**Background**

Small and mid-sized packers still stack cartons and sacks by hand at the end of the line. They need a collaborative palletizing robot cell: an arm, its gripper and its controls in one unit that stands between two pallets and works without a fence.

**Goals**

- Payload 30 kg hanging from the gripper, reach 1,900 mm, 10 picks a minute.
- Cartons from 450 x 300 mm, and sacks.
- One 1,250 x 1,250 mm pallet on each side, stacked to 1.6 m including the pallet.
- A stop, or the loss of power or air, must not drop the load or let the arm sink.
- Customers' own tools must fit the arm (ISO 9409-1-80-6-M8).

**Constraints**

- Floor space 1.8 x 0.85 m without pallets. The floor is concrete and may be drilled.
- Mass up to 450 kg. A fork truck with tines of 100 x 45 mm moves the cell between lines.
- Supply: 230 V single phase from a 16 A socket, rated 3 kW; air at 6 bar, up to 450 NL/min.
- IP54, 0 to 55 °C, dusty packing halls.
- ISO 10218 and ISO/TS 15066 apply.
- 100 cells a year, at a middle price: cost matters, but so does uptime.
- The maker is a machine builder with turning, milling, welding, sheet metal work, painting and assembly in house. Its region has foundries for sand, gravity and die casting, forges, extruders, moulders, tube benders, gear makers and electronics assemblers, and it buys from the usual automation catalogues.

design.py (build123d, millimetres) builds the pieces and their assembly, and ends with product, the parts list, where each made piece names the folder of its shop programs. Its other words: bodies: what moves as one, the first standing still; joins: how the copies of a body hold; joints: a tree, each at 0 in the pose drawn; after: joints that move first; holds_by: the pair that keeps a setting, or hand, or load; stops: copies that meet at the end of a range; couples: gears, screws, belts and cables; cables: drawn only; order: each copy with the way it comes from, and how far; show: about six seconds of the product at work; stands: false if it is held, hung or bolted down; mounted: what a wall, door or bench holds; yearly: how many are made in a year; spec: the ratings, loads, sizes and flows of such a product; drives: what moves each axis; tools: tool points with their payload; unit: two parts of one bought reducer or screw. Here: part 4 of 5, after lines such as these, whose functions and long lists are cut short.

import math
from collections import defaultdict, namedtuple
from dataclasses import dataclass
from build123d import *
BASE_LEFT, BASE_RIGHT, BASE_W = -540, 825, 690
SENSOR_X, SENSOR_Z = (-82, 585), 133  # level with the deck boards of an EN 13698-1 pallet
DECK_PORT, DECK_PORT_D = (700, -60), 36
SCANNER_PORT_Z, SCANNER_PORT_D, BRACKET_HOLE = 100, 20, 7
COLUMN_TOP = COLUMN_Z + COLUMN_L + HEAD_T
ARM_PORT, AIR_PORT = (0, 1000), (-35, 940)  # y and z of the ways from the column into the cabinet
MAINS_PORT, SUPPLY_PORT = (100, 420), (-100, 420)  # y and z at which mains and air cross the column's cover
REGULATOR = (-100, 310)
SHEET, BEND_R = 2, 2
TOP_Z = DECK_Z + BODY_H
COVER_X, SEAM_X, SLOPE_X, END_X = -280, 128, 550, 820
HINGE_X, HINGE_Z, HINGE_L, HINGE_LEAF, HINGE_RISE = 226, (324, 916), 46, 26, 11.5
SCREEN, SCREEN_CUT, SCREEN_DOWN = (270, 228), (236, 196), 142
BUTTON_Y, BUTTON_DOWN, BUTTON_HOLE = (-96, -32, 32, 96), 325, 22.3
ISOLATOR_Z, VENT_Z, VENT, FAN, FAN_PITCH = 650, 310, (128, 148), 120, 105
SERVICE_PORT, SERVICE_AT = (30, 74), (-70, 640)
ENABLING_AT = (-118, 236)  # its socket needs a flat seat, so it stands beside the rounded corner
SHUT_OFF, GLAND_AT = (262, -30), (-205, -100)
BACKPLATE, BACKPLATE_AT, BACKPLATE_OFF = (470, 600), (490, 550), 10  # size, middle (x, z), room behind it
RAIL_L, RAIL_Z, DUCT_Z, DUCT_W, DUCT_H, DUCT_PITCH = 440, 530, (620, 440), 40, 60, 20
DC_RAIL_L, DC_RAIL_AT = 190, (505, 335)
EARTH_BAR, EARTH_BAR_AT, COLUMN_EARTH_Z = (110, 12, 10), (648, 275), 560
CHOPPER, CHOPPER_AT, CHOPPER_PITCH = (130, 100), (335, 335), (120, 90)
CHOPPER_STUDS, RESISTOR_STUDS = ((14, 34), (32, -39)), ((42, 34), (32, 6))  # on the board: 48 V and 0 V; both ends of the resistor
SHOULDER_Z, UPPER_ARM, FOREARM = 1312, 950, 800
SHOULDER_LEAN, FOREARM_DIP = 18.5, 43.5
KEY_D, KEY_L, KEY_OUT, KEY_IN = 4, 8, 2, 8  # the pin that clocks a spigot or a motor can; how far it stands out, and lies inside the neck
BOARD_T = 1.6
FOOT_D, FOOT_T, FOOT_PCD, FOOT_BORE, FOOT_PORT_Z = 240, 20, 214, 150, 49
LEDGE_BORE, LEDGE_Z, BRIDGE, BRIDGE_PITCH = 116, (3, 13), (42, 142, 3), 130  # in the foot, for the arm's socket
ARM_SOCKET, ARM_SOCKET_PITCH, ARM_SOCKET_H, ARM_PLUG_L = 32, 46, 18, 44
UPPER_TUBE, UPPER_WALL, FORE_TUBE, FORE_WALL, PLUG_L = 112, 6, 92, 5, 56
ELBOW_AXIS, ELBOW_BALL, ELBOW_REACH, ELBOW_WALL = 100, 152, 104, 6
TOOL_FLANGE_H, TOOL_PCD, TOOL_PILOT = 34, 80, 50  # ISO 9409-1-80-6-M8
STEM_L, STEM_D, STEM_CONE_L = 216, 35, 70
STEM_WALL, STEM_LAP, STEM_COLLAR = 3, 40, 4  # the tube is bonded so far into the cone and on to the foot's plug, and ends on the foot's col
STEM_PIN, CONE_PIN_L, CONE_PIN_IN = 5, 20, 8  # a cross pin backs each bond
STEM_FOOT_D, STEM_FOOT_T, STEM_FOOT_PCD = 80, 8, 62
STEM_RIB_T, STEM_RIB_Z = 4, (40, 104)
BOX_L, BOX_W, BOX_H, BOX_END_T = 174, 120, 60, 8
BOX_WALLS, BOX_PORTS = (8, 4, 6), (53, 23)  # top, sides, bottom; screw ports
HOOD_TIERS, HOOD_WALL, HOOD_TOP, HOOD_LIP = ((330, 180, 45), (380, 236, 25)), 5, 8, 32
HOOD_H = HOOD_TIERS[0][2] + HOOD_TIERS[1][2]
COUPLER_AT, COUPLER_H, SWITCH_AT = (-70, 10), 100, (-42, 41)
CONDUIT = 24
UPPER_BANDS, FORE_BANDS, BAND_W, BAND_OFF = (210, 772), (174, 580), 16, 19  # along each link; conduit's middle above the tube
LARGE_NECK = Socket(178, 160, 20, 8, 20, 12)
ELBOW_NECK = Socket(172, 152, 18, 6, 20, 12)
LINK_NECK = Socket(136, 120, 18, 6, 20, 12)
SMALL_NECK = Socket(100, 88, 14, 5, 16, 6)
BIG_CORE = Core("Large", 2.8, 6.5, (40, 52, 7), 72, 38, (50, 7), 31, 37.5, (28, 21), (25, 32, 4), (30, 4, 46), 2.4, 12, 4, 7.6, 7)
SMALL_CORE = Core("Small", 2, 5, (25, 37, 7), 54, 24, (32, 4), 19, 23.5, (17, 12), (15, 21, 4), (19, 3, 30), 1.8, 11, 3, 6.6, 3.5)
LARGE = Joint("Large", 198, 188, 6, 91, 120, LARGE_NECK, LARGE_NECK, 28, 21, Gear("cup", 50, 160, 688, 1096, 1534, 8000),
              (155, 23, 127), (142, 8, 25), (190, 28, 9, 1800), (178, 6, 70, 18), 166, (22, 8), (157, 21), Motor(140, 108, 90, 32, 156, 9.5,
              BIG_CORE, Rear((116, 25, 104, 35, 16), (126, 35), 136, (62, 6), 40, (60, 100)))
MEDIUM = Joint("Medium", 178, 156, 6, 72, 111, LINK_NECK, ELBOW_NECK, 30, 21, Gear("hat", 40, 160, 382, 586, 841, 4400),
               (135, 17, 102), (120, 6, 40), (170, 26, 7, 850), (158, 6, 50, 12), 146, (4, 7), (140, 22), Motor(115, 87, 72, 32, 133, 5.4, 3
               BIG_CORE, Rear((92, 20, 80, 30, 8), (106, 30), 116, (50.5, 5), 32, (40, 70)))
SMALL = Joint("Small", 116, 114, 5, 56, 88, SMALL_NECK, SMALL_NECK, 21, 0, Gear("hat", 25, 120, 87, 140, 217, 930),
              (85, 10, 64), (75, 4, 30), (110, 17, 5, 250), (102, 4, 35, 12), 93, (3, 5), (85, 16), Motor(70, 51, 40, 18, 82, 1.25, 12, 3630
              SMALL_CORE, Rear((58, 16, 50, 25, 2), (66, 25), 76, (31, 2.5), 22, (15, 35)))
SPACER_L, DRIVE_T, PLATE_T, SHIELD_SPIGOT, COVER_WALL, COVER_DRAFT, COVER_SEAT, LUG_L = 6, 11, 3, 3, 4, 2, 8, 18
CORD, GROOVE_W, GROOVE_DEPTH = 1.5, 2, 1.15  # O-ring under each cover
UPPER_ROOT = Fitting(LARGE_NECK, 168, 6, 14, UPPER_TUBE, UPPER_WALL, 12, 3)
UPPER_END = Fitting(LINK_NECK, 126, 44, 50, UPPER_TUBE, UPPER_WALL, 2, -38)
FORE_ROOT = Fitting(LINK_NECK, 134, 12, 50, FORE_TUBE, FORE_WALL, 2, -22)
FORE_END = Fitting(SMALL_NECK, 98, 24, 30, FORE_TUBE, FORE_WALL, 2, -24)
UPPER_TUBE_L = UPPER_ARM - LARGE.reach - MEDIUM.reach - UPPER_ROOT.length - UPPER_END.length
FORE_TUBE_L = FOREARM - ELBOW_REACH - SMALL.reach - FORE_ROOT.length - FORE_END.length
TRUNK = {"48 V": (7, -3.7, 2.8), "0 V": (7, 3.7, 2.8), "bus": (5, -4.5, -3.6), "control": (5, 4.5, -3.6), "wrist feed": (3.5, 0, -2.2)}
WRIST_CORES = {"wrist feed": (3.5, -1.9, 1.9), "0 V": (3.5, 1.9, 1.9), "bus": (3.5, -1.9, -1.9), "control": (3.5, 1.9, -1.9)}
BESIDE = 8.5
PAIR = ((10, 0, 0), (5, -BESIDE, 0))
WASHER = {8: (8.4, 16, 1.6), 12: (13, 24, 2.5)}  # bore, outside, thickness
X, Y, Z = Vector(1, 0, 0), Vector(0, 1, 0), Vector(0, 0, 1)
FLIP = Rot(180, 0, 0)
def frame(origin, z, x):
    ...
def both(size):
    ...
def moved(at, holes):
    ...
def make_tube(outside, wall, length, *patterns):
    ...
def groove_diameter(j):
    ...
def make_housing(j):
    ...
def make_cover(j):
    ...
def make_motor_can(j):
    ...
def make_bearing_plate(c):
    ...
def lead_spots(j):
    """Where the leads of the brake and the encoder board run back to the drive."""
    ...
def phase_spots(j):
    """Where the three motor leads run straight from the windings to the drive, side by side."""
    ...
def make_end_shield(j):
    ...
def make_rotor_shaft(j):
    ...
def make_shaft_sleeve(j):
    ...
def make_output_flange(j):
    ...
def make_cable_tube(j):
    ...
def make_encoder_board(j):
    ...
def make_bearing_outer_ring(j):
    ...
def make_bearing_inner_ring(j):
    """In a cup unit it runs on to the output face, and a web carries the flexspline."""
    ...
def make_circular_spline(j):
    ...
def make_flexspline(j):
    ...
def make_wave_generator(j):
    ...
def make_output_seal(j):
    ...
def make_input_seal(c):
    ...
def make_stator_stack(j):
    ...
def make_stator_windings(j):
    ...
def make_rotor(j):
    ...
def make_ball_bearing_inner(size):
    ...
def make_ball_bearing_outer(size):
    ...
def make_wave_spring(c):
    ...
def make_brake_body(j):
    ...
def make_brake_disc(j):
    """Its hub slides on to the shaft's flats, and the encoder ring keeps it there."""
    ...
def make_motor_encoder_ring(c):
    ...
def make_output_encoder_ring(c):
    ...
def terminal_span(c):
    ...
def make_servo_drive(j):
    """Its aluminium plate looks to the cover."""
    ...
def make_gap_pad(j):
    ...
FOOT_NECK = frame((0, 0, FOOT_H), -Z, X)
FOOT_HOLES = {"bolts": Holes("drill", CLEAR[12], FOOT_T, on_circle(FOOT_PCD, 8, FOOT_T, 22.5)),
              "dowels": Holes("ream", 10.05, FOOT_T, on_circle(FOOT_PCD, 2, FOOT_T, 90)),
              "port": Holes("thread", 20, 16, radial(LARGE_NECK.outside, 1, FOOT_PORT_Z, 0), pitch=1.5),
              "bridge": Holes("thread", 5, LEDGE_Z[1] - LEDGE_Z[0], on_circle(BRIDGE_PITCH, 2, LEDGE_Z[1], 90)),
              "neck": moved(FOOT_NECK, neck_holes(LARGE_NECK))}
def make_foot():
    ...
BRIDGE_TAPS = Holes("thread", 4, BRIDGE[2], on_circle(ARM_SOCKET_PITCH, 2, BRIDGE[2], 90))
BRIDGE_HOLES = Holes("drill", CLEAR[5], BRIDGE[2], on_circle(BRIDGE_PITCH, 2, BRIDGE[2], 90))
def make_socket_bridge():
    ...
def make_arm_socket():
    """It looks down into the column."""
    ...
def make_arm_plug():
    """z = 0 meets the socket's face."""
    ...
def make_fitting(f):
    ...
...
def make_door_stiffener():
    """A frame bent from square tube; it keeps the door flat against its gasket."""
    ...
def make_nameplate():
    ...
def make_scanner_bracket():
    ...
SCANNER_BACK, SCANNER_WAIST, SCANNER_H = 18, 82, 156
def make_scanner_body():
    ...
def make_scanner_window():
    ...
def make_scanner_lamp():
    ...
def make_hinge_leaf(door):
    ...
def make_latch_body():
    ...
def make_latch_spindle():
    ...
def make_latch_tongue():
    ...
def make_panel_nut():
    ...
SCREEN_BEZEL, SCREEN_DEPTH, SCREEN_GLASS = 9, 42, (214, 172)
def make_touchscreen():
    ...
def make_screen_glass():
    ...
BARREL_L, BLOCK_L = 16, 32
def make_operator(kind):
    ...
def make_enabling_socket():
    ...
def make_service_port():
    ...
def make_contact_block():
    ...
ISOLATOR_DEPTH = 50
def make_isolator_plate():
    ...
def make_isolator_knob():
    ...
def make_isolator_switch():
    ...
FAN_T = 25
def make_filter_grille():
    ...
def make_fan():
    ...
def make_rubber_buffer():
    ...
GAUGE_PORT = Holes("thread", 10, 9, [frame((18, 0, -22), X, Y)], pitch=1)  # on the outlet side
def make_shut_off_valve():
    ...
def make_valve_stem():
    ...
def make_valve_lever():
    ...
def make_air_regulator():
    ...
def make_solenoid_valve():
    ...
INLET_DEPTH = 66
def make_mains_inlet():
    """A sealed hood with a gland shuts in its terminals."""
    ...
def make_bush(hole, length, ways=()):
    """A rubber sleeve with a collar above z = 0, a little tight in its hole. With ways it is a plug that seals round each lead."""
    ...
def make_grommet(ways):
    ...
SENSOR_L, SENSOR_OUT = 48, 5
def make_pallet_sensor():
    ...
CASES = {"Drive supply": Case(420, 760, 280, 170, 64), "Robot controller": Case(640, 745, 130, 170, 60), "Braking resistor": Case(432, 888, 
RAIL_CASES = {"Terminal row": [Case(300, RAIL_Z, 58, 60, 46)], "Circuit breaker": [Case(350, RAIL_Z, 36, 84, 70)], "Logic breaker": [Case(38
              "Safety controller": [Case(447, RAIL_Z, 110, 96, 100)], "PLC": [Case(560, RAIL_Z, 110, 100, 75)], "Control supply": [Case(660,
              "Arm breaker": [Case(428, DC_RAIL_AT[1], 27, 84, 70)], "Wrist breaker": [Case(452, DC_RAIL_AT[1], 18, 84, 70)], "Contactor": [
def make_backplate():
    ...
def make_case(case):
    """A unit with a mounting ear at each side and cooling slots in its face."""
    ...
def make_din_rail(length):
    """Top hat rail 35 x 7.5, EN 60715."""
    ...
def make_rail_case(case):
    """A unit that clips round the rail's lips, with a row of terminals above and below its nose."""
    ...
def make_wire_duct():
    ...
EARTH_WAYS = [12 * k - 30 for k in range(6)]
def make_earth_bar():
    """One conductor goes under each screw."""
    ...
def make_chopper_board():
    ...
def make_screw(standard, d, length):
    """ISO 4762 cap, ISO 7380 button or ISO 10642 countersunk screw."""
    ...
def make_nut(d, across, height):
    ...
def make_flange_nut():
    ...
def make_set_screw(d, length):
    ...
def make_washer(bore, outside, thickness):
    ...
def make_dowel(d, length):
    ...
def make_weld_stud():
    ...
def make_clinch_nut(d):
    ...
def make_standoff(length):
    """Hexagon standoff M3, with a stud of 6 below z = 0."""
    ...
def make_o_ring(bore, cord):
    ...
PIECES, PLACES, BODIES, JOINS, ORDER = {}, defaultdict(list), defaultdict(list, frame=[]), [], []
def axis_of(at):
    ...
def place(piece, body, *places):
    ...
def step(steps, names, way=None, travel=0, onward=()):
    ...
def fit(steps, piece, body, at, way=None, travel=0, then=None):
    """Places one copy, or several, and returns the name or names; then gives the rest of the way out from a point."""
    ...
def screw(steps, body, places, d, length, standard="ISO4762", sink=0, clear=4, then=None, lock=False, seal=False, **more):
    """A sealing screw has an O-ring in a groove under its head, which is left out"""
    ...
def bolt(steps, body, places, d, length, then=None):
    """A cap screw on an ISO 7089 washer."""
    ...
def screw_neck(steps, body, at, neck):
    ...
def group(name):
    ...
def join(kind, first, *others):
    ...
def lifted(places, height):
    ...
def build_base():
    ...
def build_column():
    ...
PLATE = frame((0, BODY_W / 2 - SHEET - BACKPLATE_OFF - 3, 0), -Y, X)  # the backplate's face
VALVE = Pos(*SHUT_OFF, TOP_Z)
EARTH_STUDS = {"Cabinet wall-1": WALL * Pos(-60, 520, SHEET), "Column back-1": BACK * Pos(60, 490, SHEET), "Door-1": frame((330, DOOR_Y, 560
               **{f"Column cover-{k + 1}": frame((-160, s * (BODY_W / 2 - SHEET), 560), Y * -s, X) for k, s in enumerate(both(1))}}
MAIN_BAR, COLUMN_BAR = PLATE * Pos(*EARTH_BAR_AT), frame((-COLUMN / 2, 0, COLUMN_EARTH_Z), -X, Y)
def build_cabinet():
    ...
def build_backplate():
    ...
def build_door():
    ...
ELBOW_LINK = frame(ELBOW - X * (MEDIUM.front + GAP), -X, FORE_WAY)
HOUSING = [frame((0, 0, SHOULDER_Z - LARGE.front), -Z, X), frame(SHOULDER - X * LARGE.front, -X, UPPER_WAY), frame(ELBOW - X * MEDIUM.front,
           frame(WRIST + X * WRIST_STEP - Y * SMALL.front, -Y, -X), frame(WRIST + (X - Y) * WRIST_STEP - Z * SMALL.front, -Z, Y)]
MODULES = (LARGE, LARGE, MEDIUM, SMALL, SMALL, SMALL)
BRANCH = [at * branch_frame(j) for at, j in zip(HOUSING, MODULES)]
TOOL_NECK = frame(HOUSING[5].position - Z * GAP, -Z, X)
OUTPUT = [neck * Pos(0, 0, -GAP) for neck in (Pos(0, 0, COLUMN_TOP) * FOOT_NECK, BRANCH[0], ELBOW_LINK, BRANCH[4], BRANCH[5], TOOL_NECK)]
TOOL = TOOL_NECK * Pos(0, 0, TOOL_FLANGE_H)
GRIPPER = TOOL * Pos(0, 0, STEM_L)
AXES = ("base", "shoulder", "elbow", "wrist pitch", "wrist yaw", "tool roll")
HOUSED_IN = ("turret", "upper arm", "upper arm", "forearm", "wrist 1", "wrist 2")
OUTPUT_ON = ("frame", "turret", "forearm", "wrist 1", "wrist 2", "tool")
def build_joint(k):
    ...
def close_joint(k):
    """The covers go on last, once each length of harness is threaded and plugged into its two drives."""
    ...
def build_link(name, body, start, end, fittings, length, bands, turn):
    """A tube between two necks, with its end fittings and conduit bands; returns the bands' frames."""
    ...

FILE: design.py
def build_gripper():
    steps, hood, proud = group("ejector"), GRIPPER * Pos(0, 0, BOX_H), SUCTION_GROOVE[1] - SUCTION_SEAL[1] / 2
    fit(steps, "Ejector", "tool", hood * Pos(0, 0, -BOX_WALLS[2]))
    fit(steps, "Suction O-ring", "tool", hood * Pos(0, 0, -BOX_WALLS[2] - proud), -Z, 20)
    steps = group("gripper")
    fit(steps, "Gripper box", "tool", GRIPPER)
    step(steps, ["@ejector"], Z, 2, [X * 160])
    screw(steps, "tool", moved(GRIPPER, BOX_HOLES["ejector"]).places, 5, 12, "ISO10642", BOX_HOLES["ejector"].sink, lock=True)
    fit(steps, "Suction O-ring", "tool", hood * Pos(0, 0, proud), -Z, 20)
    body = fit(steps, "Suction hood", "tool", hood, -Z, 20)
    seats = moved(hood, HOOD_HOLES["box"]).places
    fit(steps, "Sealing washer", "tool", seats, -Z, 90)
    screw(steps, "tool", lifted(seats, 2), 6, 16, "ISO7380", clear=70)
    join("glue", body, fit(steps, "Filter screen", "tool", hood * Pos(0, 0, HOOD_TOP), -Z, 80), fit(steps, "Foam ring", "tool", hood * Pos(0, 0, HOOD_H), -Z, 30))
    steps, foot = group("stem"), GRIPPER * Pos(0, 0, -STEM_FOOT_T)
    off_stem = lambda p: [Vector(p.X - TOOL.position.X, p.Y - TOOL.position.Y) * 6]
    cone = fit(steps, "Stem cone", "tool", TOOL)
    rib = fit(steps, "Stem rib", "tool", frame(TOOL.position + Y * STEM_RIB_T / 2, -Y, -X), -X, 30)
    tube = fit(steps, "Stem tube", "tool", TOOL * Pos(0, 0, STEM_TUBE_Z), -Z, 90)
    plug = fit(steps, "Stem foot", "tool", foot, -Z, STEM_LAP + 10)
    join("weld", rib, cone)
    join("glue", tube, cone, plug, rib)
    for name, piece, mouth, length in (("Stem cone pin", cone, TOOL * STEM_CONE_HOLES["pin"].places[0], CONE_PIN_L), ("Stem foot pin", plug, TOOL * Pos(0, 0, STEM_TUBE_Z) * STEM_TUBE_HOLES["foot"].places[0], STEM_D)):
        join("press", piece, fit(steps, name, "tool", mouth * Pos(0, 0, -length), axis_of(mouth), length + 10))
    for name, at in zip(("Tool socket", "Guide button"), moved(TOOL_NECK, TOOL_FLANGE_HOLES["ports"]).places):
        fit(ORDER, name, "tool", at, axis_of(at), WRIST_UNIT_L + 10)
    join("press", "Tool flange-1", fit(ORDER, "Tool dowel", "tool", TOOL * Pos(TOOL_PCD / 2, 0, -10), -Z, 20))
    step(ORDER, ["@stem"], -Z, 20)
    screw(ORDER, "tool", moved(TOOL, STEM_CONE_HOLES["flange"]).places, 8, 20, clear=20 + STEM_CONE_L / 2, then=off_stem)
    step(ORDER, ["@gripper"], -Z, 120)
    screw(ORDER, "tool", moved(foot, STEM_FOOT_HOLES).places, 6, 16, "ISO7380", then=off_stem, lock=True)
    fit(ORDER, "Hose coupler", "tool", GRIPPER * Pos(*COUPLER_AT) * FLIP, Z, 20)
    fit(ORDER, "Vacuum switch", "tool", GRIPPER * Pos(*SWITCH_AT) * FLIP, Z, 20)
    for name, s in (("Box exhaust end", -1), ("Box end", 1)):  # last, once the tubes are pushed in
        at = GRIPPER * frame((s * BOX_L / 2, 0, BOX_H / 2), X * s, Y)
        fit(ORDER, name, "tool", at, X * s, 20)
        screw(ORDER, "tool", moved(at, BOX_END_HOLES).places, 4, 12, sink=BOX_END_HOLES.sink)


FOOT = Pos(0, 0, COLUMN_TOP)
SOCKET = FOOT * Pos(0, 0, LEDGE_Z[1] + BRIDGE[2])
CONDUIT_PORT = frame((LARGE_NECK.outside / 2, 0, COLUMN_TOP + FOOT_PORT_Z), X, -Y)
CLIPS = {}


def build_arm():
    steps, bridge = group("foot"), FOOT * Pos(0, 0, LEDGE_Z[1])
    fit(steps, "Arm foot", "frame", FOOT)
    fit(steps, "Socket bridge", "frame", bridge, Z, 90)
    screw(steps, "frame", moved(bridge, BRIDGE_HOLES).places, 5, 12, lock=True, clear=70)
    fit(steps, "Arm socket", "frame", SOCKET, Z, 100)
    screw(steps, "frame", lifted(moved(bridge, BRIDGE_TAPS).places, 3), 4, 10, clear=70)
    fit(steps, "Arm plug", "frame", SOCKET * Pos(0, 0, -ARM_SOCKET_H), -Z, 30)
    step(ORDER, ["@foot"], Z, 70)
    bolt(ORDER, "frame", moved(FOOT, FOOT_HOLES["bolts"]).places, 12, 40)
    fit(ORDER, "Conduit elbow", "frame", CONDUIT_PORT, X, 30)
    for k in range(6):
        build_joint(k)
    CLIPS["upper arm"] = build_link("Upper arm", "upper arm", BRANCH[1], BRANCH[2], (UPPER_ROOT, UPPER_END), UPPER_TUBE_L, [s - LARGE.reach - UPPER_ROOT.length for s in UPPER_BANDS], 42)
    CLIPS["forearm"] = build_link("Forearm", "forearm", ELBOW_LINK * ELBOW_BRANCH, BRANCH[3], (FORE_ROOT, FORE_END), FORE_TUBE_L, [s - ELBOW_REACH - FORE_ROOT.length for s in FORE_BANDS], 115)
    for what, body, neck_at, neck, way in (("@base joint", "frame", FOOT * FOOT_NECK, LARGE_NECK, -1), ("@shoulder joint", "turret", BRANCH[0], LARGE_NECK, -1), ("@upper arm link", "upper arm", BRANCH[1], LARGE_NECK, -1),
                                           ("@elbow joint", "upper arm", BRANCH[2], LINK_NECK, 1), ("Elbow casting", "forearm", ELBOW_LINK, ELBOW_NECK, 1), ("@forearm link", "forearm", ELBOW_LINK * ELBOW_BRANCH, LINK_NECK, -1),
                                           ("@wrist pitch joint", "forearm", BRANCH[3], SMALL_NECK, 1), ("@wrist yaw joint", "wrist 1", BRANCH[4], SMALL_NECK, 1), ("@tool roll joint", "wrist 2", BRANCH[5], SMALL_NECK, 1),
                                           ("Tool flange", "tool", TOOL_NECK, SMALL_NECK, 1)):
        step(ORDER, [what] if what.startswith("@") else place(what, body, neck_at), axis_of(neck_at) * way, 60)
        screw_neck(ORDER, body, neck_at, neck)
    for k in range(6):
        close_joint(k)


build_base()
build_column()
build_cabinet()
build_backplate()
build_door()
build_arm()
build_gripper()

# ---------------------------------------------------------------- cables

CABLES = []
BOARD_FACE = BACKPLATE_OFF + BOARD_T
STUDS = [(CHOPPER_AT[0] + x, CHOPPER_AT[1] + z) for x, z in CHOPPER_STUDS + RESISTOR_STUDS]
COLOURS = {"48 V": "red rubber", "0 V": "black rubber", "bus": "violet rubber", "control": "yellow rubber", "wrist feed": "orange rubber"}


def cable(d, finish, *bends):
    """Straight runs through (body, point) corners, each rounded to a little over three diameters."""
    points, radius = [Vector(p) for _, p in bends], 3.4 * d
    ways = [(b - a).normalized() for a, b in zip(points, points[1:])]
    through = [[bends[0][0], points[0], ways[0]]]
    for (body, _), p, a, b in zip(bends[1:], points[1:], ways, ways[1:]):
        half = math.radians(a.get_angle(b)) / 2
        back = radius * math.tan(half)
        arc = [(p - a * back, a), (p + (b - a).normalized() * radius * (1 / math.cos(half) - 1), (a + b).normalized()), (p + b * back, b)] if back > 2 else [(p, (a + b).normalized())]
        through += [[body, q, way] for q, way in arc if (q - through[-1][1]).length > 1]
    CABLES.append({"d": d, "finish": finish, "through": through + [[bends[-1][0], points[-1], ways[-1]]] * ((points[-1] - through[-1][1]).length > 0.5)})


def point(at, x=0, y=0, z=0):
    return (at * Pos(x, y, z)).position


def harness(cores, *stations, tails=None):
    """A station is (body, frame, x, z); the bundle's x lies along that frame's y. Its PTFE braid, which takes the rubbing in the joints, is left out"""
    points = [point(at, x, 0, z) for _, at, x, z in stations]
    ways = [(b - a).normalized() for a, b in zip(points, points[1:])]
    across, sections = Plane(stations[0][1]).y_dir, []
    for (body, at, _, _), middle, before, after in zip(stations, points, [ways[0], *ways], [*ways, ways[-1]]):
        side = Plane(at).y_dir
        across = side if side.dot(across) >= 0 else -side
        a, b = before.cross(across), after.cross(across)
        sections.append((body, middle, across, (a + b) / (1 + a.dot(b))))
    for name, (d, x, y) in cores.items():
        cable(d, COLOURS[name], *[(body, middle + side * x + up * y) for body, middle, side, up in sections], *[("frame", p) for p in (tails[name] if tails else ())])


def through_shaft(k):
    """From a drive's inner plug through the hollow shaft to the output."""
    j, at = MODULES[k], HOUSING[k]
    return [(HOUSED_IN[k], at, terminal_span(j.core)[0], j.plug_z), (HOUSED_IN[k], at, 0, j.plug_z), (HOUSED_IN[k], at, 0, j.brake_z), (OUTPUT_ON[k], OUTPUT[k], 0, 0)]


def round_motor(k, shift=0):
    """From a drive's outer plug along the motor can and out of the branch."""
    j, at = MODULES[k], HOUSING[k]
    return [(HOUSED_IN[k], at, terminal_span(j.core)[1], j.plug_z), (HOUSED_IN[k], at, j.lane, j.plug_z), (HOUSED_IN[k], at, j.lane, -j.front - shift), (HOUSED_IN[k], at, j.reach, -j.front - shift)]


def on_plate(x, z, out):
    return point(PLATE, x, z, out)


def fixed_run(d, finish, *points):
    cable(d, finish, *[("frame", p) for p in points])


def terminal(name, x, top, k=0):
    """x and z of a terminal on the upper or lower face of a unit on the backplate."""
    case = CASES.get(name) or RAIL_CASES[name][k]
    return x, case.z + case.height / 2 * (1 if top else -1)


def in_duct(start, end, duct, out, d=3.5, finish="black rubber"):
    fixed_run(d, finish, on_plate(*start, out), on_plate(start[0], DUCT_Z[duct], out), on_plate(end[0], DUCT_Z[duct], out), on_plate(*end, out))


def to_duct(d, finish, points, duct, x, end, out):
    """A lead from elsewhere in the cabinet enters a duct from its open front at x, and runs on to a terminal."""
    fixed_run(d, finish, *points, on_plate(x, DUCT_Z[duct], 125), on_plate(x, DUCT_Z[duct], out), on_plate(end[0], DUCT_Z[duct], out), on_plate(*end, out))


def wire_arm():
    def tail(name, x, z, out, *onward):
        _, y, off = TRUNK[name]
        return [(175 + off, y, z), (x, y, z), on_plate(x, z, out), *[on_plate(*spot, out) for spot in onward]]

    tails = {"48 V": tail("48 V", STUDS[0][0] - 3.6, STUDS[0][1], BOARD_FACE), "0 V": tail("0 V", STUDS[1][0] - 3.6, STUDS[1][1], BOARD_FACE),
             "wrist feed": tail("wrist feed", 452, 400, 45, terminal("Wrist breaker", 452, True)),
             "bus": tail("bus", 560, DUCT_Z[0], 48, (600, DUCT_Z[0]), terminal("Robot controller", 600, False)),
             "control": tail("control", 400, DUCT_Z[0] + 8, 52, terminal("Safety controller", 400, True))}
    column, plug = Pos(0, *ARM_PORT), SOCKET.position.Z - ARM_SOCKET_H - ARM_PLUG_L - ARM_PORT[1]
    loop = ((0, plug), (0, 60), (-30, 0), (-30, -140), (30, -140), (30, 0), (175, 0), (175, -300))  # slack to lift the arm and unplug it
    harness(TRUNK, *[("frame", column, x, z) for x, z in loop], tails=tails)
    harness(TRUNK, *through_shaft(0), ("frame", SOCKET, 0, ARM_SOCKET_H))
    harness(TRUNK, *round_motor(0)[:3], *through_shaft(1)[::-1])
    harness(TRUNK, *round_motor(1), *round_motor(2, 24)[::-1])
    harness(WRIST_CORES, *through_shaft(2), ("forearm", ELBOW_LINK, 0, ELBOW_AXIS), ("forearm", ELBOW_LINK, ELBOW_REACH, ELBOW_AXIS), *round_motor(3)[::-1])
    for k in (3, 4):
        harness(WRIST_CORES, *through_shaft(k), *round_motor(k + 1)[2::-1])
    socket, button = moved(TOOL_NECK, TOOL_FLANGE_HOLES["ports"]).places
    for d, y, port, pin in ((3, -2.5, socket, 0), (1.5, 1, button, -1.5), (1.5, 3, button, 1.5)):
        run = [(body, point(at, x, 0, z) + X * y) for body, at, x, z in through_shaft(5)]
        cable(d, "grey rubber", *run, ("tool", point(port, pin, 0, -SMALL_NECK.outside / 2) + X * y), ("tool", point(port, pin, 0, -WRIST_UNIT_L)))
    for j, at, body in zip(MODULES, HOUSING, HOUSED_IN):
        for spot in phase_spots(j):
            cable(j.rear.leads[1], "orange rubber", (body, point(at, *spot, j.shield_z + 2)), (body, point(at, *spot, j.drive_z)))
        for name, z in (("brake", j.brake_z - j.rear.brake[1]), ("encoder", j.board_z - BOARD_T)):
            cable(2.5, "grey rubber", (body, point(at, *lead_spots(j)[name], z)), (body, point(at, *lead_spots(j)[name], j.drive_z)))


ELBOW_LOOP = (("upper arm", (169, -321, 2072), (0.55, -0.7, 0.65)), ("upper arm", (213, -379, 2084), (0.7, -0.8, -0.3)), ("upper arm", (253, -430, 2091), (0.5, -0.8, 0.5)),
              ("upper arm", (262, -469, 2128), (-0.15, -0.55, 0.7)), ("upper arm", (214, -496, 2186), (-0.85, 0.05, 0.5)), ("forearm", (94, -433, 2229), (-0.95, 0.1, 0)), ("forearm", (27, -439, 2193), (-0.5, -0.25, -0.75)))
# The loop at the wrist lets the hanging gripper turn half a turn each way, at any height
WRIST_LOOP = (("forearm", (30, -858, 1814), (0.45, -0.85, -0.2)), ("wrist 1", (173, -1078, 1759), (-0.05, -0.95, -0.25)), ("wrist 2", (154, -1155, 1650), (-0.15, 0.1, -1)), ("wrist 2", (127, -1097, 1563), (-0.4, 0.75, -0.5)))


def wire_conduit():
    eye = lambda body, k, tube: (point(CLIPS[body][k], tube / 2 + BAND_OFF), axis_of(CLIPS[body][k]))
    coupler = point(GRIPPER, *COUPLER_AT, 16 - COUPLER_H)
    through = [("frame", point(CONDUIT_PORT, 34, 0, ELBOW_PORT_OUT), -Y), ("frame", point(CONDUIT_PORT, ELBOW_PORT_L + 4, 0, ELBOW_PORT_OUT), -Y), ("frame", (40, -148, 1158), (-1, -0.3, -0.3)), ("frame", (-55, -160, 1141), (-1, -0.1, 0)),
               ("turret", (-135, -178, 1222), (0, -0.1, 1)), ("turret", (-85, -182, 1320), (0.8, 0.1, 0.7)), ("upper arm", (75, -125, 1420), (0.85, 0.15, 0.55)),
               ("upper arm", *eye("upper arm", 0, UPPER_TUBE)), ("upper arm", *eye("upper arm", 1, UPPER_TUBE)), *ELBOW_LOOP, ("forearm", *eye("forearm", 0, FORE_TUBE)), ("forearm", *eye("forearm", 1, FORE_TUBE)),
               *WRIST_LOOP, ("tool", coupler + Z * 24, -Z), ("tool", coupler, -Z)]
    CABLES.append({"d": CONDUIT, "finish": "black rubber", "through": [[body, p, Vector(way).normalized()] for body, p, way in through]})
    cable(4, "grey rubber", *[("tool", point(GRIPPER, *p)) for p in ((*SWITCH_AT, -20), (*SWITCH_AT, -52), (COUPLER_AT[0] + 9, COUPLER_AT[1] + 10, -86))])
    cable(4, "blue plastic", *[("tool", point(GRIPPER, *p)) for p in ((*SWITCH_AT, 7), (*SWITCH_AT, 38), (SWITCH_AT[0] + 8, EJECTOR[1] / 2, 38))])  # from the switch to the ejector's gauge port
    port, (y, z), inner = point(CONDUIT_PORT, 0, 0, -12), AIR_PORT, SEAM_X + SHEET + VALVE_T / 2
    cable(2.5, "grey rubber", *[("tool", point(GRIPPER, x, COUPLER_AT[1] - 7.5, down)) for x, down in ((COUPLER_AT[0], 8), (COUPLER_AT[0], 28), (EJECTOR_X - EJECTOR[0] / 2, 28))])  # to the release valve
    beside = [Vector(p) - Y * BESIDE for p in (port, (32, 0, port.Z), (32, y, 1060), (32, y, z), (160, y, z))]  # the gripper's lead, from the conduit on
    to_duct(5, "grey rubber", [*beside, (235, -56, z), (235, -56, DUCT_Z[0]), (360, -56, DUCT_Z[0])], 0, 360, terminal("PLC", 600, True), 46)
    cable(8, "blue plastic", ("tool", point(GRIPPER, *COUPLER_AT, 8)), ("tool", point(GRIPPER, *COUPLER_AT, 40)), ("tool", point(GRIPPER, EJECTOR_X - EJECTOR[0] / 2 + 3, COUPLER_AT[1], 40)))
    fixed_run(10, "blue plastic", port, (32, 0, port.Z), (32, y, 1060), (32, y, z), (190, y, z), (190, y, 868), (inner, y, 868), (inner, y, VALVE_AT[1] + 18))
    fixed_run(10, "blue plastic", (inner, VALVE_AT[0], VALVE_AT[1] - 18), (inner, VALVE_AT[0], 730), (SHUT_OFF[0], SHUT_OFF[1], 730), (*SHUT_OFF, TOP_Z - SHEET - 40))
    fixed_run(10, "blue plastic", (COVER_X + BARREL_L, *REGULATOR), (-170, *REGULATOR), (-170, *SUPPLY_PORT), (200, *SUPPLY_PORT), (200, SUPPLY_PORT[0], TOP_Z - 24), (SHUT_OFF[0] - 18, SHUT_OFF[1] - 16, TOP_Z - 24))


def plate_run(d, finish, *spots):
    fixed_run(d, finish, *[on_plate(*spot) for spot in spots])


def wire_power():
    switch, supply, resistor = END_X - SHEET - ISOLATOR_DEPTH, CASES["Drive supply"], CASES["Braking resistor"]
    fixed_run(10, "black rubber", (COVER_X + INLET_DEPTH, *MAINS_PORT), (200, *MAINS_PORT), (200, -20, MAINS_PORT[1]), (700, -20, MAINS_PORT[1]), (700, -8, ISOLATOR_Z - 12), (switch, -8, ISOLATOR_Z - 12))
    to_duct(6, "black rubber", [(switch, 8, ISOLATOR_Z + 12), (700, 8, ISOLATOR_Z + 12), (420, -30, DUCT_Z[0])], 0, 420, terminal("Circuit breaker", 360, True), 44)
    for lane, finish in ((26, "brown rubber"), (32, "blue rubber")):
        in_duct(terminal("Circuit breaker", 360, False), terminal("Mains filter", 680, True), 1, lane, finish=finish)
        in_duct(terminal("Mains filter", 640, True), terminal("Control supply", 680, False), 1, lane - 12, finish=finish)
        (x, z), end = terminal("Mains filter", 652, True), terminal("Drive supply", 520, False)
        plate_run(3.5, finish, (x, z, lane), (x, z + 30, lane), (x, z + 30, lane + 90), (end[0], 654, lane + 90), (end[0], 654, lane + 10), (*end, lane + 10))
    (plus, minus, *ends), red, black = STUDS, COLOURS["48 V"], COLOURS["0 V"]
    feed, fused = terminal("Arm breaker", 428, True), terminal("Arm breaker", 428, False)
    first_in, first_out, second_in, second_out = terminal("Contactor", 500, False), terminal("Contactor", 500, True), terminal("Contactor", 560, True, 1), terminal("Contactor", 560, False, 1)
    plate_run(7, red, (feed[0], 700, supply.depth), (feed[0], 700, 135), (feed[0], 406, 135), (feed[0], 406, 45), (*feed, 45))
    plate_run(7, red, (*fused, 45), (fused[0], 256, 45), (first_in[0], 256, 45), (*first_in, 45))
    plate_run(7, red, (*first_out, 70), (first_out[0], 412, 70), (second_in[0], 412, 70), (*second_in, 70))
    plate_run(7, red, (*second_out, 70), (second_out[0], 240, 70), (plus[0] + 3.6, 240, 70), (plus[0] + 3.6, plus[1], 70), (plus[0] + 3.6, plus[1], BOARD_FACE))
    plate_run(3.5, COLOURS["wrist feed"], (*second_out, 30), (second_out[0], 268, 30), (452, 268, 30), (*terminal("Wrist breaker", 452, False), 30))
    plate_run(7, black, (minus[0] + 24, 700, supply.depth), (minus[0] + 24, 700, 135), (minus[0] + 3.6, minus[1], 135), (minus[0] + 3.6, minus[1], BOARD_FACE))
    for k, (x, z) in enumerate(ends):
        plate_run(6, "white rubber", (x, z, BOARD_FACE), (x, z, 112 + 8 * k), (280 + 10 * k, resistor.z, 112 + 8 * k), (284 + 10 * k, resistor.z, resistor.depth))


def wire_earth():
    """Each conductor has a terminal of its own at both ends."""
    green = "#b8c428 rubber"
    way = lambda bar, k, out=0: point(bar, EARTH_WAYS[k], 0, EARTH_BAR[2] + 3 + out)
    lug = lambda panel, out=0: point(EARTH_STUDS[panel], 5, 0, 3 + out)
    switch, (y, z) = END_X - SHEET - ISOLATOR_DEPTH, MAINS_PORT
    fixed_run(4, green, (switch, 8, ISOLATOR_Z - 12), (730, 8, ISOLATOR_Z - 12), way(MAIN_BAR, 5, 124), way(MAIN_BAR, 5))  # the mains cable's third core
    fixed_run(4, green, way(MAIN_BAR, 0), way(MAIN_BAR, 0, 165), (240, -33, 275), lug("Cabinet wall-1", 80), lug("Cabinet wall-1"))
    fixed_run(5, green, way(MAIN_BAR, 1), way(MAIN_BAR, 1, 150), (228, -18, 282), (228, y, z + BESIDE), (-130, y, z + BESIDE), way(COLUMN_BAR, 5, 45), way(COLUMN_BAR, 5))
    cable(4, green, ("door", lug("Door-1")), ("door", lug("Door-1", 40)), ("frame", (HINGE_X + 10, -60, 450)), ("frame", (260, -45, 268)), ("frame", way(MAIN_BAR, 2, 177)), ("frame", way(MAIN_BAR, 2)))
    for k, panel in ((1, "Column cover-1"), (3, "Column back-1"), (4, "Column cover-2")):
        fixed_run(4, green, way(COLUMN_BAR, k), way(COLUMN_BAR, k, 62), lug(panel, 40), lug(panel))


def wire_controls():
    safety = lambda x, top=True: terminal("Safety controller", x, top)
    in_duct(terminal("Control supply", 660, True), terminal("Terminal row", 320, True), 0, 18, 4, "red rubber")
    for end, out in ((safety(480), 23), (terminal("PLC", 520, True), 14), (terminal("Robot controller", 620, False), 28), (terminal("Logic breaker", 380, True), 13)):
        in_duct(terminal("Terminal row", 300, True), end, 0, out, 4, "red rubber")
    in_duct(terminal("Logic breaker", 380, False), safety(420, False), 1, 14, 3, "red rubber")
    for k, x in enumerate((480, 540)):  # coil and mirror contact
        in_duct(safety(440 + 20 * k, False), terminal("Contactor", x, True, k), 1, 50 + 4 * k, 3, "yellow rubber")
    in_duct(safety(500), terminal("Robot controller", 660, False), 0, 14, 4, "violet rubber")
    in_duct(terminal("Robot controller", 640, False), terminal("PLC", 580, True), 0, 40, 4, "violet rubber")
    resistor = CASES["Braking resistor"]
    to_duct(3, "yellow rubber", [on_plate(578, resistor.z, resistor.depth), on_plate(578, resistor.z, 170), on_plate(540, DUCT_Z[0], 170)], 0, 540, safety(460), 56)  # its cut-out
    inside = END_X - BARREL_L
    to_duct(4, "yellow rubber", [(inside, *ENABLING_AT), (745, *ENABLING_AT), (745, -90, DUCT_Z[1]), (600, -90, DUCT_Z[1])], 1, 600, safety(500, False), 38)
    to_duct(5, "violet rubber", [(inside, *SERVICE_AT), (640, *SERVICE_AT), (640, -30, DUCT_Z[0])], 0, 640, terminal("Robot controller", 680, False), 34)
    gauge = point(VALVE * Pos(0, 0, -SHEET) * GAUGE_PORT.places[0], 0, 0, 20)
    to_duct(4, "grey rubber", [gauge, gauge + X * 40, (gauge.X + 40, gauge.Y, DUCT_Z[0])], 0, 340, terminal("PLC", 520, True), 50)
    behind = -SHEET - BARREL_L + 1 - BLOCK_L
    for k, y in enumerate(BUTTON_Y):
        end = safety(420 + 20 * k) if k < 3 else terminal("PLC", 540, True)  # mode, stop and reset; start
        to_duct(4, "yellow rubber" if k < 3 else "grey rubber", [point(SLOPE, y, -BUTTON_DOWN, behind), point(SLOPE, y, -BUTTON_DOWN, behind - 50), (590 + 6 * k, -30 - 6 * k, DUCT_Z[0])], 0, 590 + 6 * k, end, 34 + 5 * k)
    to_duct(6, "grey rubber", [point(SLOPE, -40, -SCREEN_DOWN, -SCREEN_DEPTH), point(SLOPE, -40, -SCREEN_DOWN, -SCREEN_DEPTH - 60), (500, -40, DUCT_Z[0])], 0, 500, terminal("PLC", 560, True), 30)
    for k, y in enumerate(VALVE_AT[0] + d for d in both(VALVE_COIL)):
        near = -36 + 6 * k
        to_duct(4, "grey rubber", [(SEAM_X + SHEET + VALVE_T, y, VALVE_AT[1]), (215, y, VALVE_AT[1]), (215, y, 700), (215, near, DUCT_Z[0]), (380, near, DUCT_Z[0])], 0, 380, terminal("PLC", 600, True), 54)
    to_duct(5, "grey rubber", [(*GLAND_AT, TOP_Z + 24), (*GLAND_AT, SUPPLY_PORT[1] + BESIDE), (170, GLAND_AT[1], SUPPLY_PORT[1] + BESIDE), (170, -50, 470), (470, -50, DUCT_Z[1])], 1, 470, terminal("PLC", 520, False), 50)
    for y, finish in ((-2, "red rubber"), (2, "black rubber")):
        to_duct(2.5, finish, [(END_X - SHEET - FAN_T, y, VENT_Z + FAN / 2 - 1), (750, y, VENT_Z + FAN / 2 - 1), (380, -5, DUCT_Z[1] + y)], 1, 380, terminal("Terminal row", 320, False), 20 + y)
    x, y = DECK_PORT
    to_duct(5, "yellow rubber", [(BASE_RIGHT + SCANNER_BACK, 0, SCANNER_PORT_Z), (770, 0, SCANNER_PORT_Z), (x + 9, y, SCANNER_PORT_Z), (x + 9, y, 380), (540, y, DUCT_Z[1])], 1, 540, safety(480, False), 44)
    for k, (s, sensor) in enumerate((s, sensor) for s in both(1) for sensor in SENSOR_X):
        _, dx, dy = FLOOR_WAYS[k + 1]
        low, near = 70 + 5 * k, s * (BASE_W / 2 + SENSOR_OUT - SENSOR_L)
        to_duct(4, "grey rubber", [(sensor, near, SENSOR_Z), (sensor, near - s * 50, SENSOR_Z), (sensor, y + dy, low), (x + dx, y + dy, low), (x + dx, y + dy, 360), (640 + 6 * k, y + dy, DUCT_Z[1])], 1, 640 + 6 * k, terminal("PLC", 540 + 20 * k, False), 50)


wire_arm()
wire_conduit()
wire_power()
wire_earth()
wire_controls()


def copies(name, piece):
    return [at * piece for at in PLACES[name]]


if __name__ == "__main__":
    assembly = Compound(children=[
        *copies("Deck", make_deck()),  # Deck
        *copies("Cross tube", make_cross_tube()),  # Cross tube
        *copies("Base end", make_base_end()),  # Base end
        *copies("Base side", make_base_side()),  # Base side
        *copies("Base nose", make_base_nose()),  # Base nose
        *copies("Column pad", make_column_plate(PAD_HOLES)),  # Column pad
        *copies("Pallet guide", make_pallet_guide()),  # Pallet guide
        *copies("Foot lug", make_foot_lug()),  # Foot lug
        *copies("Levelling foot", make_levelling_foot()),  # Levelling foot
        *copies("Foot locknut", make_nut(20, 30, 18)),  # Foot locknut
        *copies("Deck plug", make_deck_plug()),  # Deck plug
        *copies("Pallet sensor", make_pallet_sensor()),  # Pallet sensor
        *copies("Sensor nut", make_nut(18, 24, 4)),  # Sensor nut
        *copies("Scanner bracket", make_scanner_bracket()),  # Scanner bracket
        *copies("Button screw M6x12", make_screw("ISO7380", 6, 12)),  # Button screw M6x12
        *copies("Cable bush 20 x 12", make_bush(20, 12)),  # Cable bush 20 x 12
        *copies("Scanner body", make_scanner_body()),  # Scanner body
        *copies("Scanner window", make_scanner_window()),  # Scanner window
        *copies("Scanner lamp", make_scanner_lamp()),  # Scanner lamp
        *copies("Button screw M5x10", make_screw("ISO7380", 5, 10)),  # Button screw M5x10
        *copies("Column sole", make_column_plate(SOLE_HOLES)),  # Column sole
        *copies("Column tube", make_column_tube()),  # Column tube
        *copies("Column head", make_column_head()),  # Column head
        *copies("Gusset", make_gusset()),  # Gusset
        *copies("Cable entry 25 x 5", make_bush(25, 8, TRUNK.values())),  # Cable entry 25 x 5
        *copies("Cable entry 25 x 2", make_bush(25, 8, PAIR)),  # Cable entry 25 x 2
        *copies("Earth bar", make_earth_bar()),  # Earth bar
        *copies("Cap screw M5x16 with thread lock", make_screw("ISO4762", 5, 16)),  # Cap screw M5x16 with thread lock
        *copies("Washer M12", make_washer(*WASHER[12])),  # Washer M12
        *copies("Cap screw M12x40", make_screw("ISO4762", 12, 40)),  # Cap screw M12x40
        *copies("Foot dowel", make_dowel(10, 30)),  # Foot dowel
        *copies("Cabinet shell", make_cabinet_shell()),  # Cabinet shell
        *copies("Clinch nut M5", make_clinch_nut(5)),  # Clinch nut M5
        *copies("Cabinet floor", make_cabinet_floor()),  # Cabinet floor
        *copies("Cabinet wall", make_cabinet_wall()),  # Cabinet wall
        *copies("Cabinet roof", make_cabinet_roof()),  # Cabinet roof
        *copies("Earth stud", make_weld_stud()),  # Earth stud
        *copies("Earth nut", make_flange_nut()),  # Earth nut
        *copies("Clinch standoff", make_tube(7.1, 1.05, BACKPLATE_OFF + SHEET)),  # Clinch standoff
        *copies("Arm grommet", make_grommet(TRUNK.values())),  # Arm grommet
        *copies("Grommet", make_grommet(PAIR)),  # Grommet
        *copies("Clinch nut M4", make_clinch_nut(4)),  # Clinch nut M4
        *copies("Solenoid valve", make_solenoid_valve()),  # Solenoid valve
        *copies("Cap screw M4x25", make_screw("ISO4762", 4, 25)),  # Cap screw M4x25
        *copies("Touchscreen", make_touchscreen()),  # Touchscreen
        *copies("Screen glass", make_screen_glass()),  # Screen glass
        *copies("Button screw M4x8", make_screw("ISO7380", 4, 8)),  # Button screw M4x8
        *copies("Mode selector", make_operator("selector")),  # Mode selector
        *copies("Mode selector contacts", make_contact_block()),  # Mode selector contacts
        *copies("Emergency stop", make_operator("stop")),  # Emergency stop
        *copies("Emergency stop contacts", make_contact_block()),  # Emergency stop contacts
        *copies("Push button", make_operator("button")),  # Push button
        *copies("Push button contacts", make_contact_block()),  # Push button contacts
        *copies("Rubber buffer", make_rubber_buffer()),  # Rubber buffer
        *copies("Nut M8", make_nut(8, 13, 6.8)),  # Nut M8
        *copies("Shut-off valve", make_shut_off_valve()),  # Shut-off valve
        *copies("Valve stem", make_valve_stem()),  # Valve stem
        *copies("Panel nut", make_panel_nut()),  # Panel nut
        *copies("Pressure switch", make_vacuum_switch()),  # Pressure switch
        *copies("Valve lever", make_valve_lever()),  # Valve lever
        *copies("Cap screw M4x12", make_screw("ISO4762", 4, 12)),  # Cap screw M4x12
        *copies("Nameplate", make_nameplate()),  # Nameplate

        *copies("Service port", make_service_port()),  # Service port
        *copies("Enabling socket", make_enabling_socket()),  # Enabling socket
        *copies("Isolator plate", make_isolator_plate()),  # Isolator plate
        *copies("Isolator knob", make_isolator_knob()),  # Isolator knob
        *copies("Isolator switch", make_isolator_switch()),  # Isolator switch
        *copies("Filter grille", make_filter_grille()),  # Filter grille
        *copies("Fan", make_fan()),  # Fan
        *copies("Cap screw M4x35", make_screw("ISO4762", 4, 35)),  # Cap screw M4x35
        *copies("Washer M8", make_washer(*WASHER[8])),  # Washer M8
        *copies("Cap screw M8x12", make_screw("ISO4762", 8, 12)),  # Cap screw M8x12
        *copies("Cable entry 36 x 5", make_bush(36, 12, FLOOR_WAYS)),  # Cable entry 36 x 5
        *copies("Column cover", make_column_cover()),  # Column cover
        *copies("Column front lid", make_column_lid(-1)),  # Column front lid
        *copies("Lid gland", make_operator("gland")),  # Lid gland
        *copies("Column rear lid", make_column_lid(1)),  # Column rear lid
        *copies("Column back", make_column_back()),  # Column back
        *copies("Mains inlet", make_mains_inlet()),  # Mains inlet
        *copies("Cap screw M4x10", make_screw("ISO4762", 4, 10)),  # Cap screw M4x10
        *copies("Air regulator", make_air_regulator()),  # Air regulator
        *copies("Backplate", make_backplate()),  # Backplate
        *copies("DIN rail", make_din_rail(RAIL_L)),  # DIN rail
        *copies("Short DIN rail", make_din_rail(DC_RAIL_L)),  # Short DIN rail
        *copies("Wire duct", make_wire_duct()),  # Wire duct
        *copies("Terminal row", make_rail_case(RAIL_CASES["Terminal row"][0])),  # Terminal row
        *copies("Circuit breaker", make_rail_case(RAIL_CASES["Circuit breaker"][0])),  # Circuit breaker
        *copies("Logic breaker", make_rail_case(RAIL_CASES["Logic breaker"][0])),  # Logic breaker
        *copies("Safety controller", make_rail_case(RAIL_CASES["Safety controller"][0])),  # Safety controller
        *copies("PLC", make_rail_case(RAIL_CASES["PLC"][0])),  # PLC
        *copies("Control supply", make_rail_case(RAIL_CASES["Control supply"][0])),  # Control supply
        *copies("Arm breaker", make_rail_case(RAIL_CASES["Arm breaker"][0])),  # Arm breaker
        *copies("Wrist breaker", make_rail_case(RAIL_CASES["Wrist breaker"][0])),  # Wrist breaker
        *copies("Contactor", make_rail_case(RAIL_CASES["Contactor"][0])),  # Contactor
        *copies("Drive supply", make_case(CASES["Drive supply"])),  # Drive supply
        *copies("Robot controller", make_case(CASES["Robot controller"])),  # Robot controller
        *copies("Braking resistor", make_case(CASES["Braking resistor"])),  # Braking resistor
        *copies("Mains filter", make_case(CASES["Mains filter"])),  # Mains filter
        *copies("Standoff 10", make_standoff(10)),  # Standoff 10
        *copies("Chopper board", make_chopper_board()),  # Chopper board
        *copies("Cap screw M3x8", make_screw("ISO4762", 3, 8)),  # Cap screw M3x8
        *copies("Door", make_door()),  # Door
        *copies("Door stiffener", make_door_stiffener()),  # Door stiffener
        *copies("Door gasket", make_door_gasket()),  # Door gasket
        *copies("Latch body", make_latch_body()),  # Latch body
        *copies("Latch spindle", make_latch_spindle()),  # Latch spindle
        *copies("Latch tongue", make_latch_tongue()),  # Latch tongue
        *copies("Button screw M5x8 with thread lock", make_screw("ISO7380", 5, 8)),  # Button screw M5x8 with thread lock
        *copies("Hinge door leaf", make_hinge_leaf(True)),  # Hinge door leaf
        *copies("Hinge frame leaf", make_hinge_leaf(False)),  # Hinge frame leaf
        *copies("Cap screw M5x12", make_screw("ISO4762", 5, 12)),  # Cap screw M5x12
        *copies("Arm foot", make_foot()),  # Arm foot
        *copies("Socket bridge", make_socket_bridge()),  # Socket bridge
        *copies("Cap screw M5x12 with thread lock", make_screw("ISO4762", 5, 12)),  # Cap screw M5x12 with thread lock
        *copies("Arm socket", make_arm_socket()),  # Arm socket
        *copies("Arm plug", make_arm_plug()),  # Arm plug
        *copies("Conduit elbow", make_conduit_elbow()),  # Conduit elbow
        *copies("Large rotor shaft", make_rotor_shaft(LARGE)),  # Large rotor shaft
        *copies("Large rotor", make_rotor(LARGE)),  # Large rotor
        *copies("Large rotor bearing inner ring", make_ball_bearing_inner(BIG_CORE.bearing)),  # Large rotor bearing inner ring
        *copies("Large rotor bearing outer ring", make_ball_bearing_outer(BIG_CORE.bearing)),  # Large rotor bearing outer ring
        *copies("Large motor can", make_motor_can(LARGE)),  # Large motor can
        *copies("Large bearing plate", make_bearing_plate(BIG_CORE)),  # Large bearing plate
        *copies("Cap screw M3x8 with thread lock", make_screw("ISO4762", 3, 8)),  # Cap screw M3x8 with thread lock
        *copies("Large stator", make_stator_stack(LARGE)),  # Large stator
        *copies("Large windings", make_stator_windings(LARGE)),  # Large windings
        *copies("Large shaft sleeve", make_shaft_sleeve(LARGE)),  # Large shaft sleeve
        *copies("Large end shield", make_end_shield(LARGE)),  # Large end shield
        *copies("Cable bush 8.5 x 12", make_bush(8.5, 12)),  # Cable bush 8.5 x 12
        *copies("Large wave spring", make_wave_spring(BIG_CORE)),  # Large wave spring
        *copies("Cap screw M4x16", make_screw("ISO4762", 4, 16)),  # Cap screw M4x16
        *copies("Large brake", make_brake_body(LARGE)),  # Large brake
        *copies("Large brake disc", make_brake_disc(LARGE)),  # Large brake disc
        *copies("Large motor encoder ring", make_motor_encoder_ring(BIG_CORE)),  # Large motor encoder ring
        *copies("Set screw M3x6", make_set_screw(3, 6)),  # Set screw M3x6
        *copies("Large output flange", make_output_flange(LARGE)),  # Large output flange
        *copies("Large input seal", make_input_seal(BIG_CORE)),  # Large input seal
        *copies("Key pin", make_dowel(KEY_D, KEY_L)),  # Key pin
        *copies("Large cable tube", make_cable_tube(LARGE)),  # Large cable tube
        *copies("Large tube bearing inner ring", make_ball_bearing_inner(BIG_CORE.tube_bearing)),  # Large tube bearing inner ring
        *copies("Large tube bearing outer ring", make_ball_bearing_outer(BIG_CORE.tube_bearing)),  # Large tube bearing outer ring
        *copies("Large output encoder ring", make_output_encoder_ring(BIG_CORE)),  # Large output encoder ring
        *copies("Large housing", make_housing(LARGE)),  # Large housing
        *copies("Large circular spline", make_circular_spline(LARGE)),  # Large circular spline
        *copies("Large output bearing outer ring", make_bearing_outer_ring(LARGE)),  # Large output bearing outer ring
        *copies("Large flexspline", make_flexspline(LARGE)),  # Large flexspline
        *copies("Large output bearing inner ring", make_bearing_inner_ring(LARGE)),  # Large output bearing inner ring
        *copies("Large wave generator", make_wave_generator(LARGE)),  # Large wave generator
        *copies("Cap screw M6x70", make_screw("ISO4762", 6, 70)),  # Cap screw M6x70
        *copies("Large output seal", make_output_seal(LARGE)),  # Large output seal
        *copies("Cap screw M8x25 with thread lock", make_screw("ISO4762", 8, 25)),  # Cap screw M8x25 with thread lock
        *copies("Large tube nut", make_nut(BIG_CORE.tube_bearing[0], *BIG_CORE.tube_nut[:2])),  # Large tube nut
        *copies("Standoff 35", make_standoff(35)),  # Standoff 35
        *copies("Large encoder board", make_encoder_board(LARGE)),  # Large encoder board
        *copies("Spacer", make_tube(6, 1.4, SPACER_L)),  # Spacer
        *copies("Large servo drive", make_servo_drive(LARGE)),  # Large servo drive
        *copies("Cap screw M3x25", make_screw("ISO4762", 3, 25)),  # Cap screw M3x25
        *copies("Large gap pad", make_gap_pad(LARGE)),  # Large gap pad
        *copies("Medium rotor shaft", make_rotor_shaft(MEDIUM)),  # Medium rotor shaft
        *copies("Medium rotor", make_rotor(MEDIUM)),  # Medium rotor
        *copies("Medium motor can", make_motor_can(MEDIUM)),  # Medium motor can
        *copies("Medium stator", make_stator_stack(MEDIUM)),  # Medium stator
        *copies("Medium windings", make_stator_windings(MEDIUM)),  # Medium windings
        *copies("Medium shaft sleeve", make_shaft_sleeve(MEDIUM)),  # Medium shaft sleeve
        *copies("Medium end shield", make_end_shield(MEDIUM)),  # Medium end shield
        *copies("Cable bush 7.5 x 12", make_bush(7.5, 12)),  # Cable bush 7.5 x 12
        *copies("Medium brake", make_brake_body(MEDIUM)),  # Medium brake
        *copies("Medium brake disc", make_brake_disc(MEDIUM)),  # Medium brake disc
        *copies("Cap screw M4x30", make_screw("ISO4762", 4, 30)),  # Cap screw M4x30
        *copies("Medium output flange", make_output_flange(MEDIUM)),  # Medium output flange
        *copies("Medium cable tube", make_cable_tube(MEDIUM)),  # Medium cable tube
        *copies("Medium housing", make_housing(MEDIUM)),  # Medium housing
        *copies("Medium flexspline", make_flexspline(MEDIUM)),  # Medium flexspline
        *copies("Medium output bearing outer ring", make_bearing_outer_ring(MEDIUM)),  # Medium output bearing outer ring
        *copies("Medium circular spline", make_circular_spline(MEDIUM)),  # Medium circular spline
        *copies("Medium output bearing inner ring", make_bearing_inner_ring(MEDIUM)),  # Medium output bearing inner ring
        *copies("Medium wave generator", make_wave_generator(MEDIUM)),  # Medium wave generator
        *copies("Cap screw M6x50", make_screw("ISO4762", 6, 50)),  # Cap screw M6x50
        *copies("Medium output seal", make_output_seal(MEDIUM)),  # Medium output seal
        *copies("Cap screw M6x40 with thread lock", make_screw("ISO4762", 6, 40)),  # Cap screw M6x40 with thread lock
        *copies("Standoff 30", make_standoff(30)),  # Standoff 30
        *copies("Medium encoder board", make_encoder_board(MEDIUM)),  # Medium encoder board
        *copies("Medium servo drive", make_servo_drive(MEDIUM)),  # Medium servo drive
        *copies("Medium gap pad", make_gap_pad(MEDIUM)),  # Medium gap pad
        *copies("Small rotor shaft", make_rotor_shaft(SMALL)),  # Small rotor shaft
        *copies("Small rotor", make_rotor(SMALL)),  # Small rotor
        *copies("Small rotor bearing inner ring", make_ball_bearing_inner(SMALL_CORE.bearing)),  # Small rotor bearing inner ring
        *copies("Small rotor bearing outer ring", make_ball_bearing_outer(SMALL_CORE.bearing)),  # Small rotor bearing outer ring
        *copies("Small motor can", make_motor_can(SMALL)),  # Small motor can
        *copies("Small bearing plate", make_bearing_plate(SMALL_CORE)),  # Small bearing plate
        *copies("Small stator", make_stator_stack(SMALL)),  # Small stator
        *copies("Small windings", make_stator_windings(SMALL)),  # Small windings
        *copies("Small shaft sleeve", make_shaft_sleeve(SMALL)),  # Small shaft sleeve
        *copies("Small end shield", make_end_shield(SMALL)),  # Small end shield
        *copies("Cable bush 5 x 11", make_bush(5, 11)),  # Cable bush 5 x 11
        *copies("Small wave spring", make_wave_spring(SMALL_CORE)),  # Small wave spring
        *copies("Cap screw M3x16", make_screw("ISO4762", 3, 16)),  # Cap screw M3x16
        *copies("Small brake", make_brake_body(SMALL)),  # Small brake
        *copies("Small brake disc", make_brake_disc(SMALL)),  # Small brake disc
        *copies("Small motor encoder ring", make_motor_encoder_ring(SMALL_CORE)),  # Small motor encoder ring
        *copies("Small output flange", make_output_flange(SMALL)),  # Small output flange
        *copies("Small input seal", make_input_seal(SMALL_CORE)),  # Small input seal
        *copies("Small cable tube", make_cable_tube(SMALL)),  # Small cable tube
        *copies("Small tube bearing inner ring", make_ball_bearing_inner(SMALL_CORE.tube_bearing)),  # Small tube bearing inner ring
        *copies("Small tube bearing outer ring", make_ball_bearing_outer(SMALL_CORE.tube_bearing)),  # Small tube bearing outer ring
        *copies("Small output encoder ring", make_output_encoder_ring(SMALL_CORE)),  # Small output encoder ring
        *copies("Small housing", make_housing(SMALL)),  # Small housing
        *copies("Small flexspline", make_flexspline(SMALL)),  # Small flexspline
        *copies("Small output bearing outer ring", make_bearing_outer_ring(SMALL)),  # Small output bearing outer ring
        *copies("Small circular spline", make_circular_spline(SMALL)),  # Small circular spline
        *copies("Small output bearing inner ring", make_bearing_inner_ring(SMALL)),  # Small output bearing inner ring
        *copies("Small wave generator", make_wave_generator(SMALL)),  # Small wave generator
        *copies("Small output seal", make_output_seal(SMALL)),  # Small output seal
        *copies("Cap screw M4x30 with thread lock", make_screw("ISO4762", 4, 30)),  # Cap screw M4x30 with thread lock
        *copies("Small tube nut", make_nut(SMALL_CORE.tube_bearing[0], *SMALL_CORE.tube_nut[:2])),  # Small tube nut
        *copies("Standoff 25", make_standoff(25)),  # Standoff 25
        *copies("Small encoder board", make_encoder_board(SMALL)),  # Small encoder board
        *copies("Small servo drive", make_servo_drive(SMALL)),  # Small servo drive
        *copies("Small gap pad", make_gap_pad(SMALL)),  # Small gap pad
        *copies("Upper arm tube", make_link_tube(UPPER_TUBE, UPPER_WALL, UPPER_TUBE_L)),  # Upper arm tube
        *copies("Hose band 112", make_hose_band(UPPER_TUBE)),  # Hose band 112
        *copies("Upper arm root", make_fitting(UPPER_ROOT)),  # Upper arm root
        *copies("Upper arm end", make_fitting(UPPER_END)),  # Upper arm end
        *copies("Countersunk screw M6x12", make_screw("ISO10642", 6, 12)),  # Countersunk screw M6x12
        *copies("Forearm tube", make_link_tube(FORE_TUBE, FORE_WALL, FORE_TUBE_L)),  # Forearm tube
        *copies("Hose band 92", make_hose_band(FORE_TUBE)),  # Hose band 92
        *copies("Forearm root", make_fitting(FORE_ROOT)),  # Forearm root
        *copies("Forearm end", make_fitting(FORE_END)),  # Forearm end
        *copies("Countersunk screw M8x20 with thread lock", make_screw("ISO10642", 8, 20)),  # Countersunk screw M8x20 with thread lock
        *copies("Countersunk screw M6x20 with thread lock", make_screw("ISO10642", 6, 20)),  # Countersunk screw M6x20 with thread lock
        *copies("Elbow casting", make_elbow()),  # Elbow casting
        *copies("Countersunk screw M5x16 with thread lock", make_screw("ISO10642", 5, 16)),  # Countersunk screw M5x16 with thread lock
        *copies("Tool flange", make_tool_flange()),  # Tool flange
        *copies("Large cover O-ring", make_o_ring(groove_diameter(LARGE) - CORD, CORD)),  # Large cover O-ring
        *copies("Large cover", make_cover(LARGE)),  # Large cover
        *copies("Cap screw M4x16 with head seal", make_screw("ISO4762", 4, 16)),  # Cap screw M4x16 with head seal
        *copies("Medium cover O-ring", make_o_ring(groove_diameter(MEDIUM) - CORD, CORD)),  # Medium cover O-ring
        *copies("Medium cover", make_cover(MEDIUM)),  # Medium cover
        *copies("Small cover O-ring", make_o_ring(groove_diameter(SMALL) - CORD, CORD)),  # Small cover O-ring
        *copies("Small cover", make_cover(SMALL)),  # Small cover
        *copies("Cap screw M3x16 with head seal", make_screw("ISO4762", 3, 16)),  # Cap screw M3x16 with head seal
        *copies("Ejector", make_ejector()),  # Ejector
        *copies("Suction O-ring", make_o_ring(*SUCTION_SEAL)),  # Suction O-ring
        *copies("Gripper box", make_gripper_box()),  # Gripper box
        *copies("Countersunk screw M5x12 with thread lock", make_screw("ISO10642", 5, 12)),  # Countersunk screw M5x12 with thread lock
        *copies("Suction hood", make_suction_hood()),  # Suction hood
        *copies("Sealing washer", make_washer(6.4, 16, 2)),  # Sealing washer
        *copies("Button screw M6x16", make_screw("ISO7380", 6, 16)),  # Button screw M6x16
        *copies("Filter screen", make_filter_screen()),  # Filter screen
        *copies("Foam ring", make_foam_ring()),  # Foam ring
        *copies("Stem cone", make_stem_cone()),  # Stem cone
        *copies("Stem tube", make_stem_tube()),  # Stem tube
        *copies("Stem foot", make_stem_foot()),  # Stem foot
        *copies("Stem rib", make_stem_rib()),  # Stem rib
        *copies("Stem cone pin", make_dowel(STEM_PIN, CONE_PIN_L)),  # Stem cone pin
        *copies("Stem foot pin", make_dowel(STEM_PIN, STEM_D)),  # Stem foot pin
        *copies("Tool socket", make_wrist_unit(False)),  # Tool socket
        *copies("Guide button", make_wrist_unit(True)),  # Guide button
        *copies("Tool dowel", make_dowel(8, 18)),  # Tool dowel
        *copies("Cap screw M8x20", make_screw("ISO4762", 8, 20)),  # Cap screw M8x20
        *copies("Button screw M6x16 with thread lock", make_screw("ISO7380", 6, 16)),  # Button screw M6x16 with thread lock
        *copies("Hose coupler", make_hose_coupler()),  # Hose coupler
        *copies("Vacuum switch", make_vacuum_switch()),  # Vacuum switch
        *copies("Box exhaust end", make_box_end(exhaust=True)),  # Box exhaust end
        *copies("Box end", make_box_end()),  # Box end
    ])


# ---------------------------------------------------------------- product

BEND = 90 + FOREARM_DIP - SHOULDER_LEAN  # of the elbow, from straight
RANGES = ([-180, 180], [-170 - SHOULDER_LEAN, 170 - SHOULDER_LEAN], [-160 - BEND, 160 - BEND], [-180, 180], [-180, 180], [-180, 180])
WAYS = (Z, X, X, X, Y, Z)


def pose(swing, radius, height, roll, yaw=0):
    """Joint values that put the wrist at this radius and height with the tool upright."""
    rise = height - SHOULDER_Z
    bend = math.acos((radius ** 2 + rise ** 2 - UPPER_ARM ** 2 - FOREARM ** 2) / (2 * UPPER_ARM * FOREARM))
    lean = math.atan2(radius, rise) - math.atan2(FOREARM * math.sin(bend), UPPER_ARM + FOREARM * math.cos(bend))
    shoulder, elbow = round(math.degrees(lean) - SHOULDER_LEAN), round(math.degrees(bend) - BEND)
    return dict(zip(AXES, (swing, shoulder, elbow, -shoulder - elbow, yaw, roll)))


product = {
    "name": "Collaborative palletizing robot cell, six-axis arm with vacuum gripper",
    "yearly": 100,
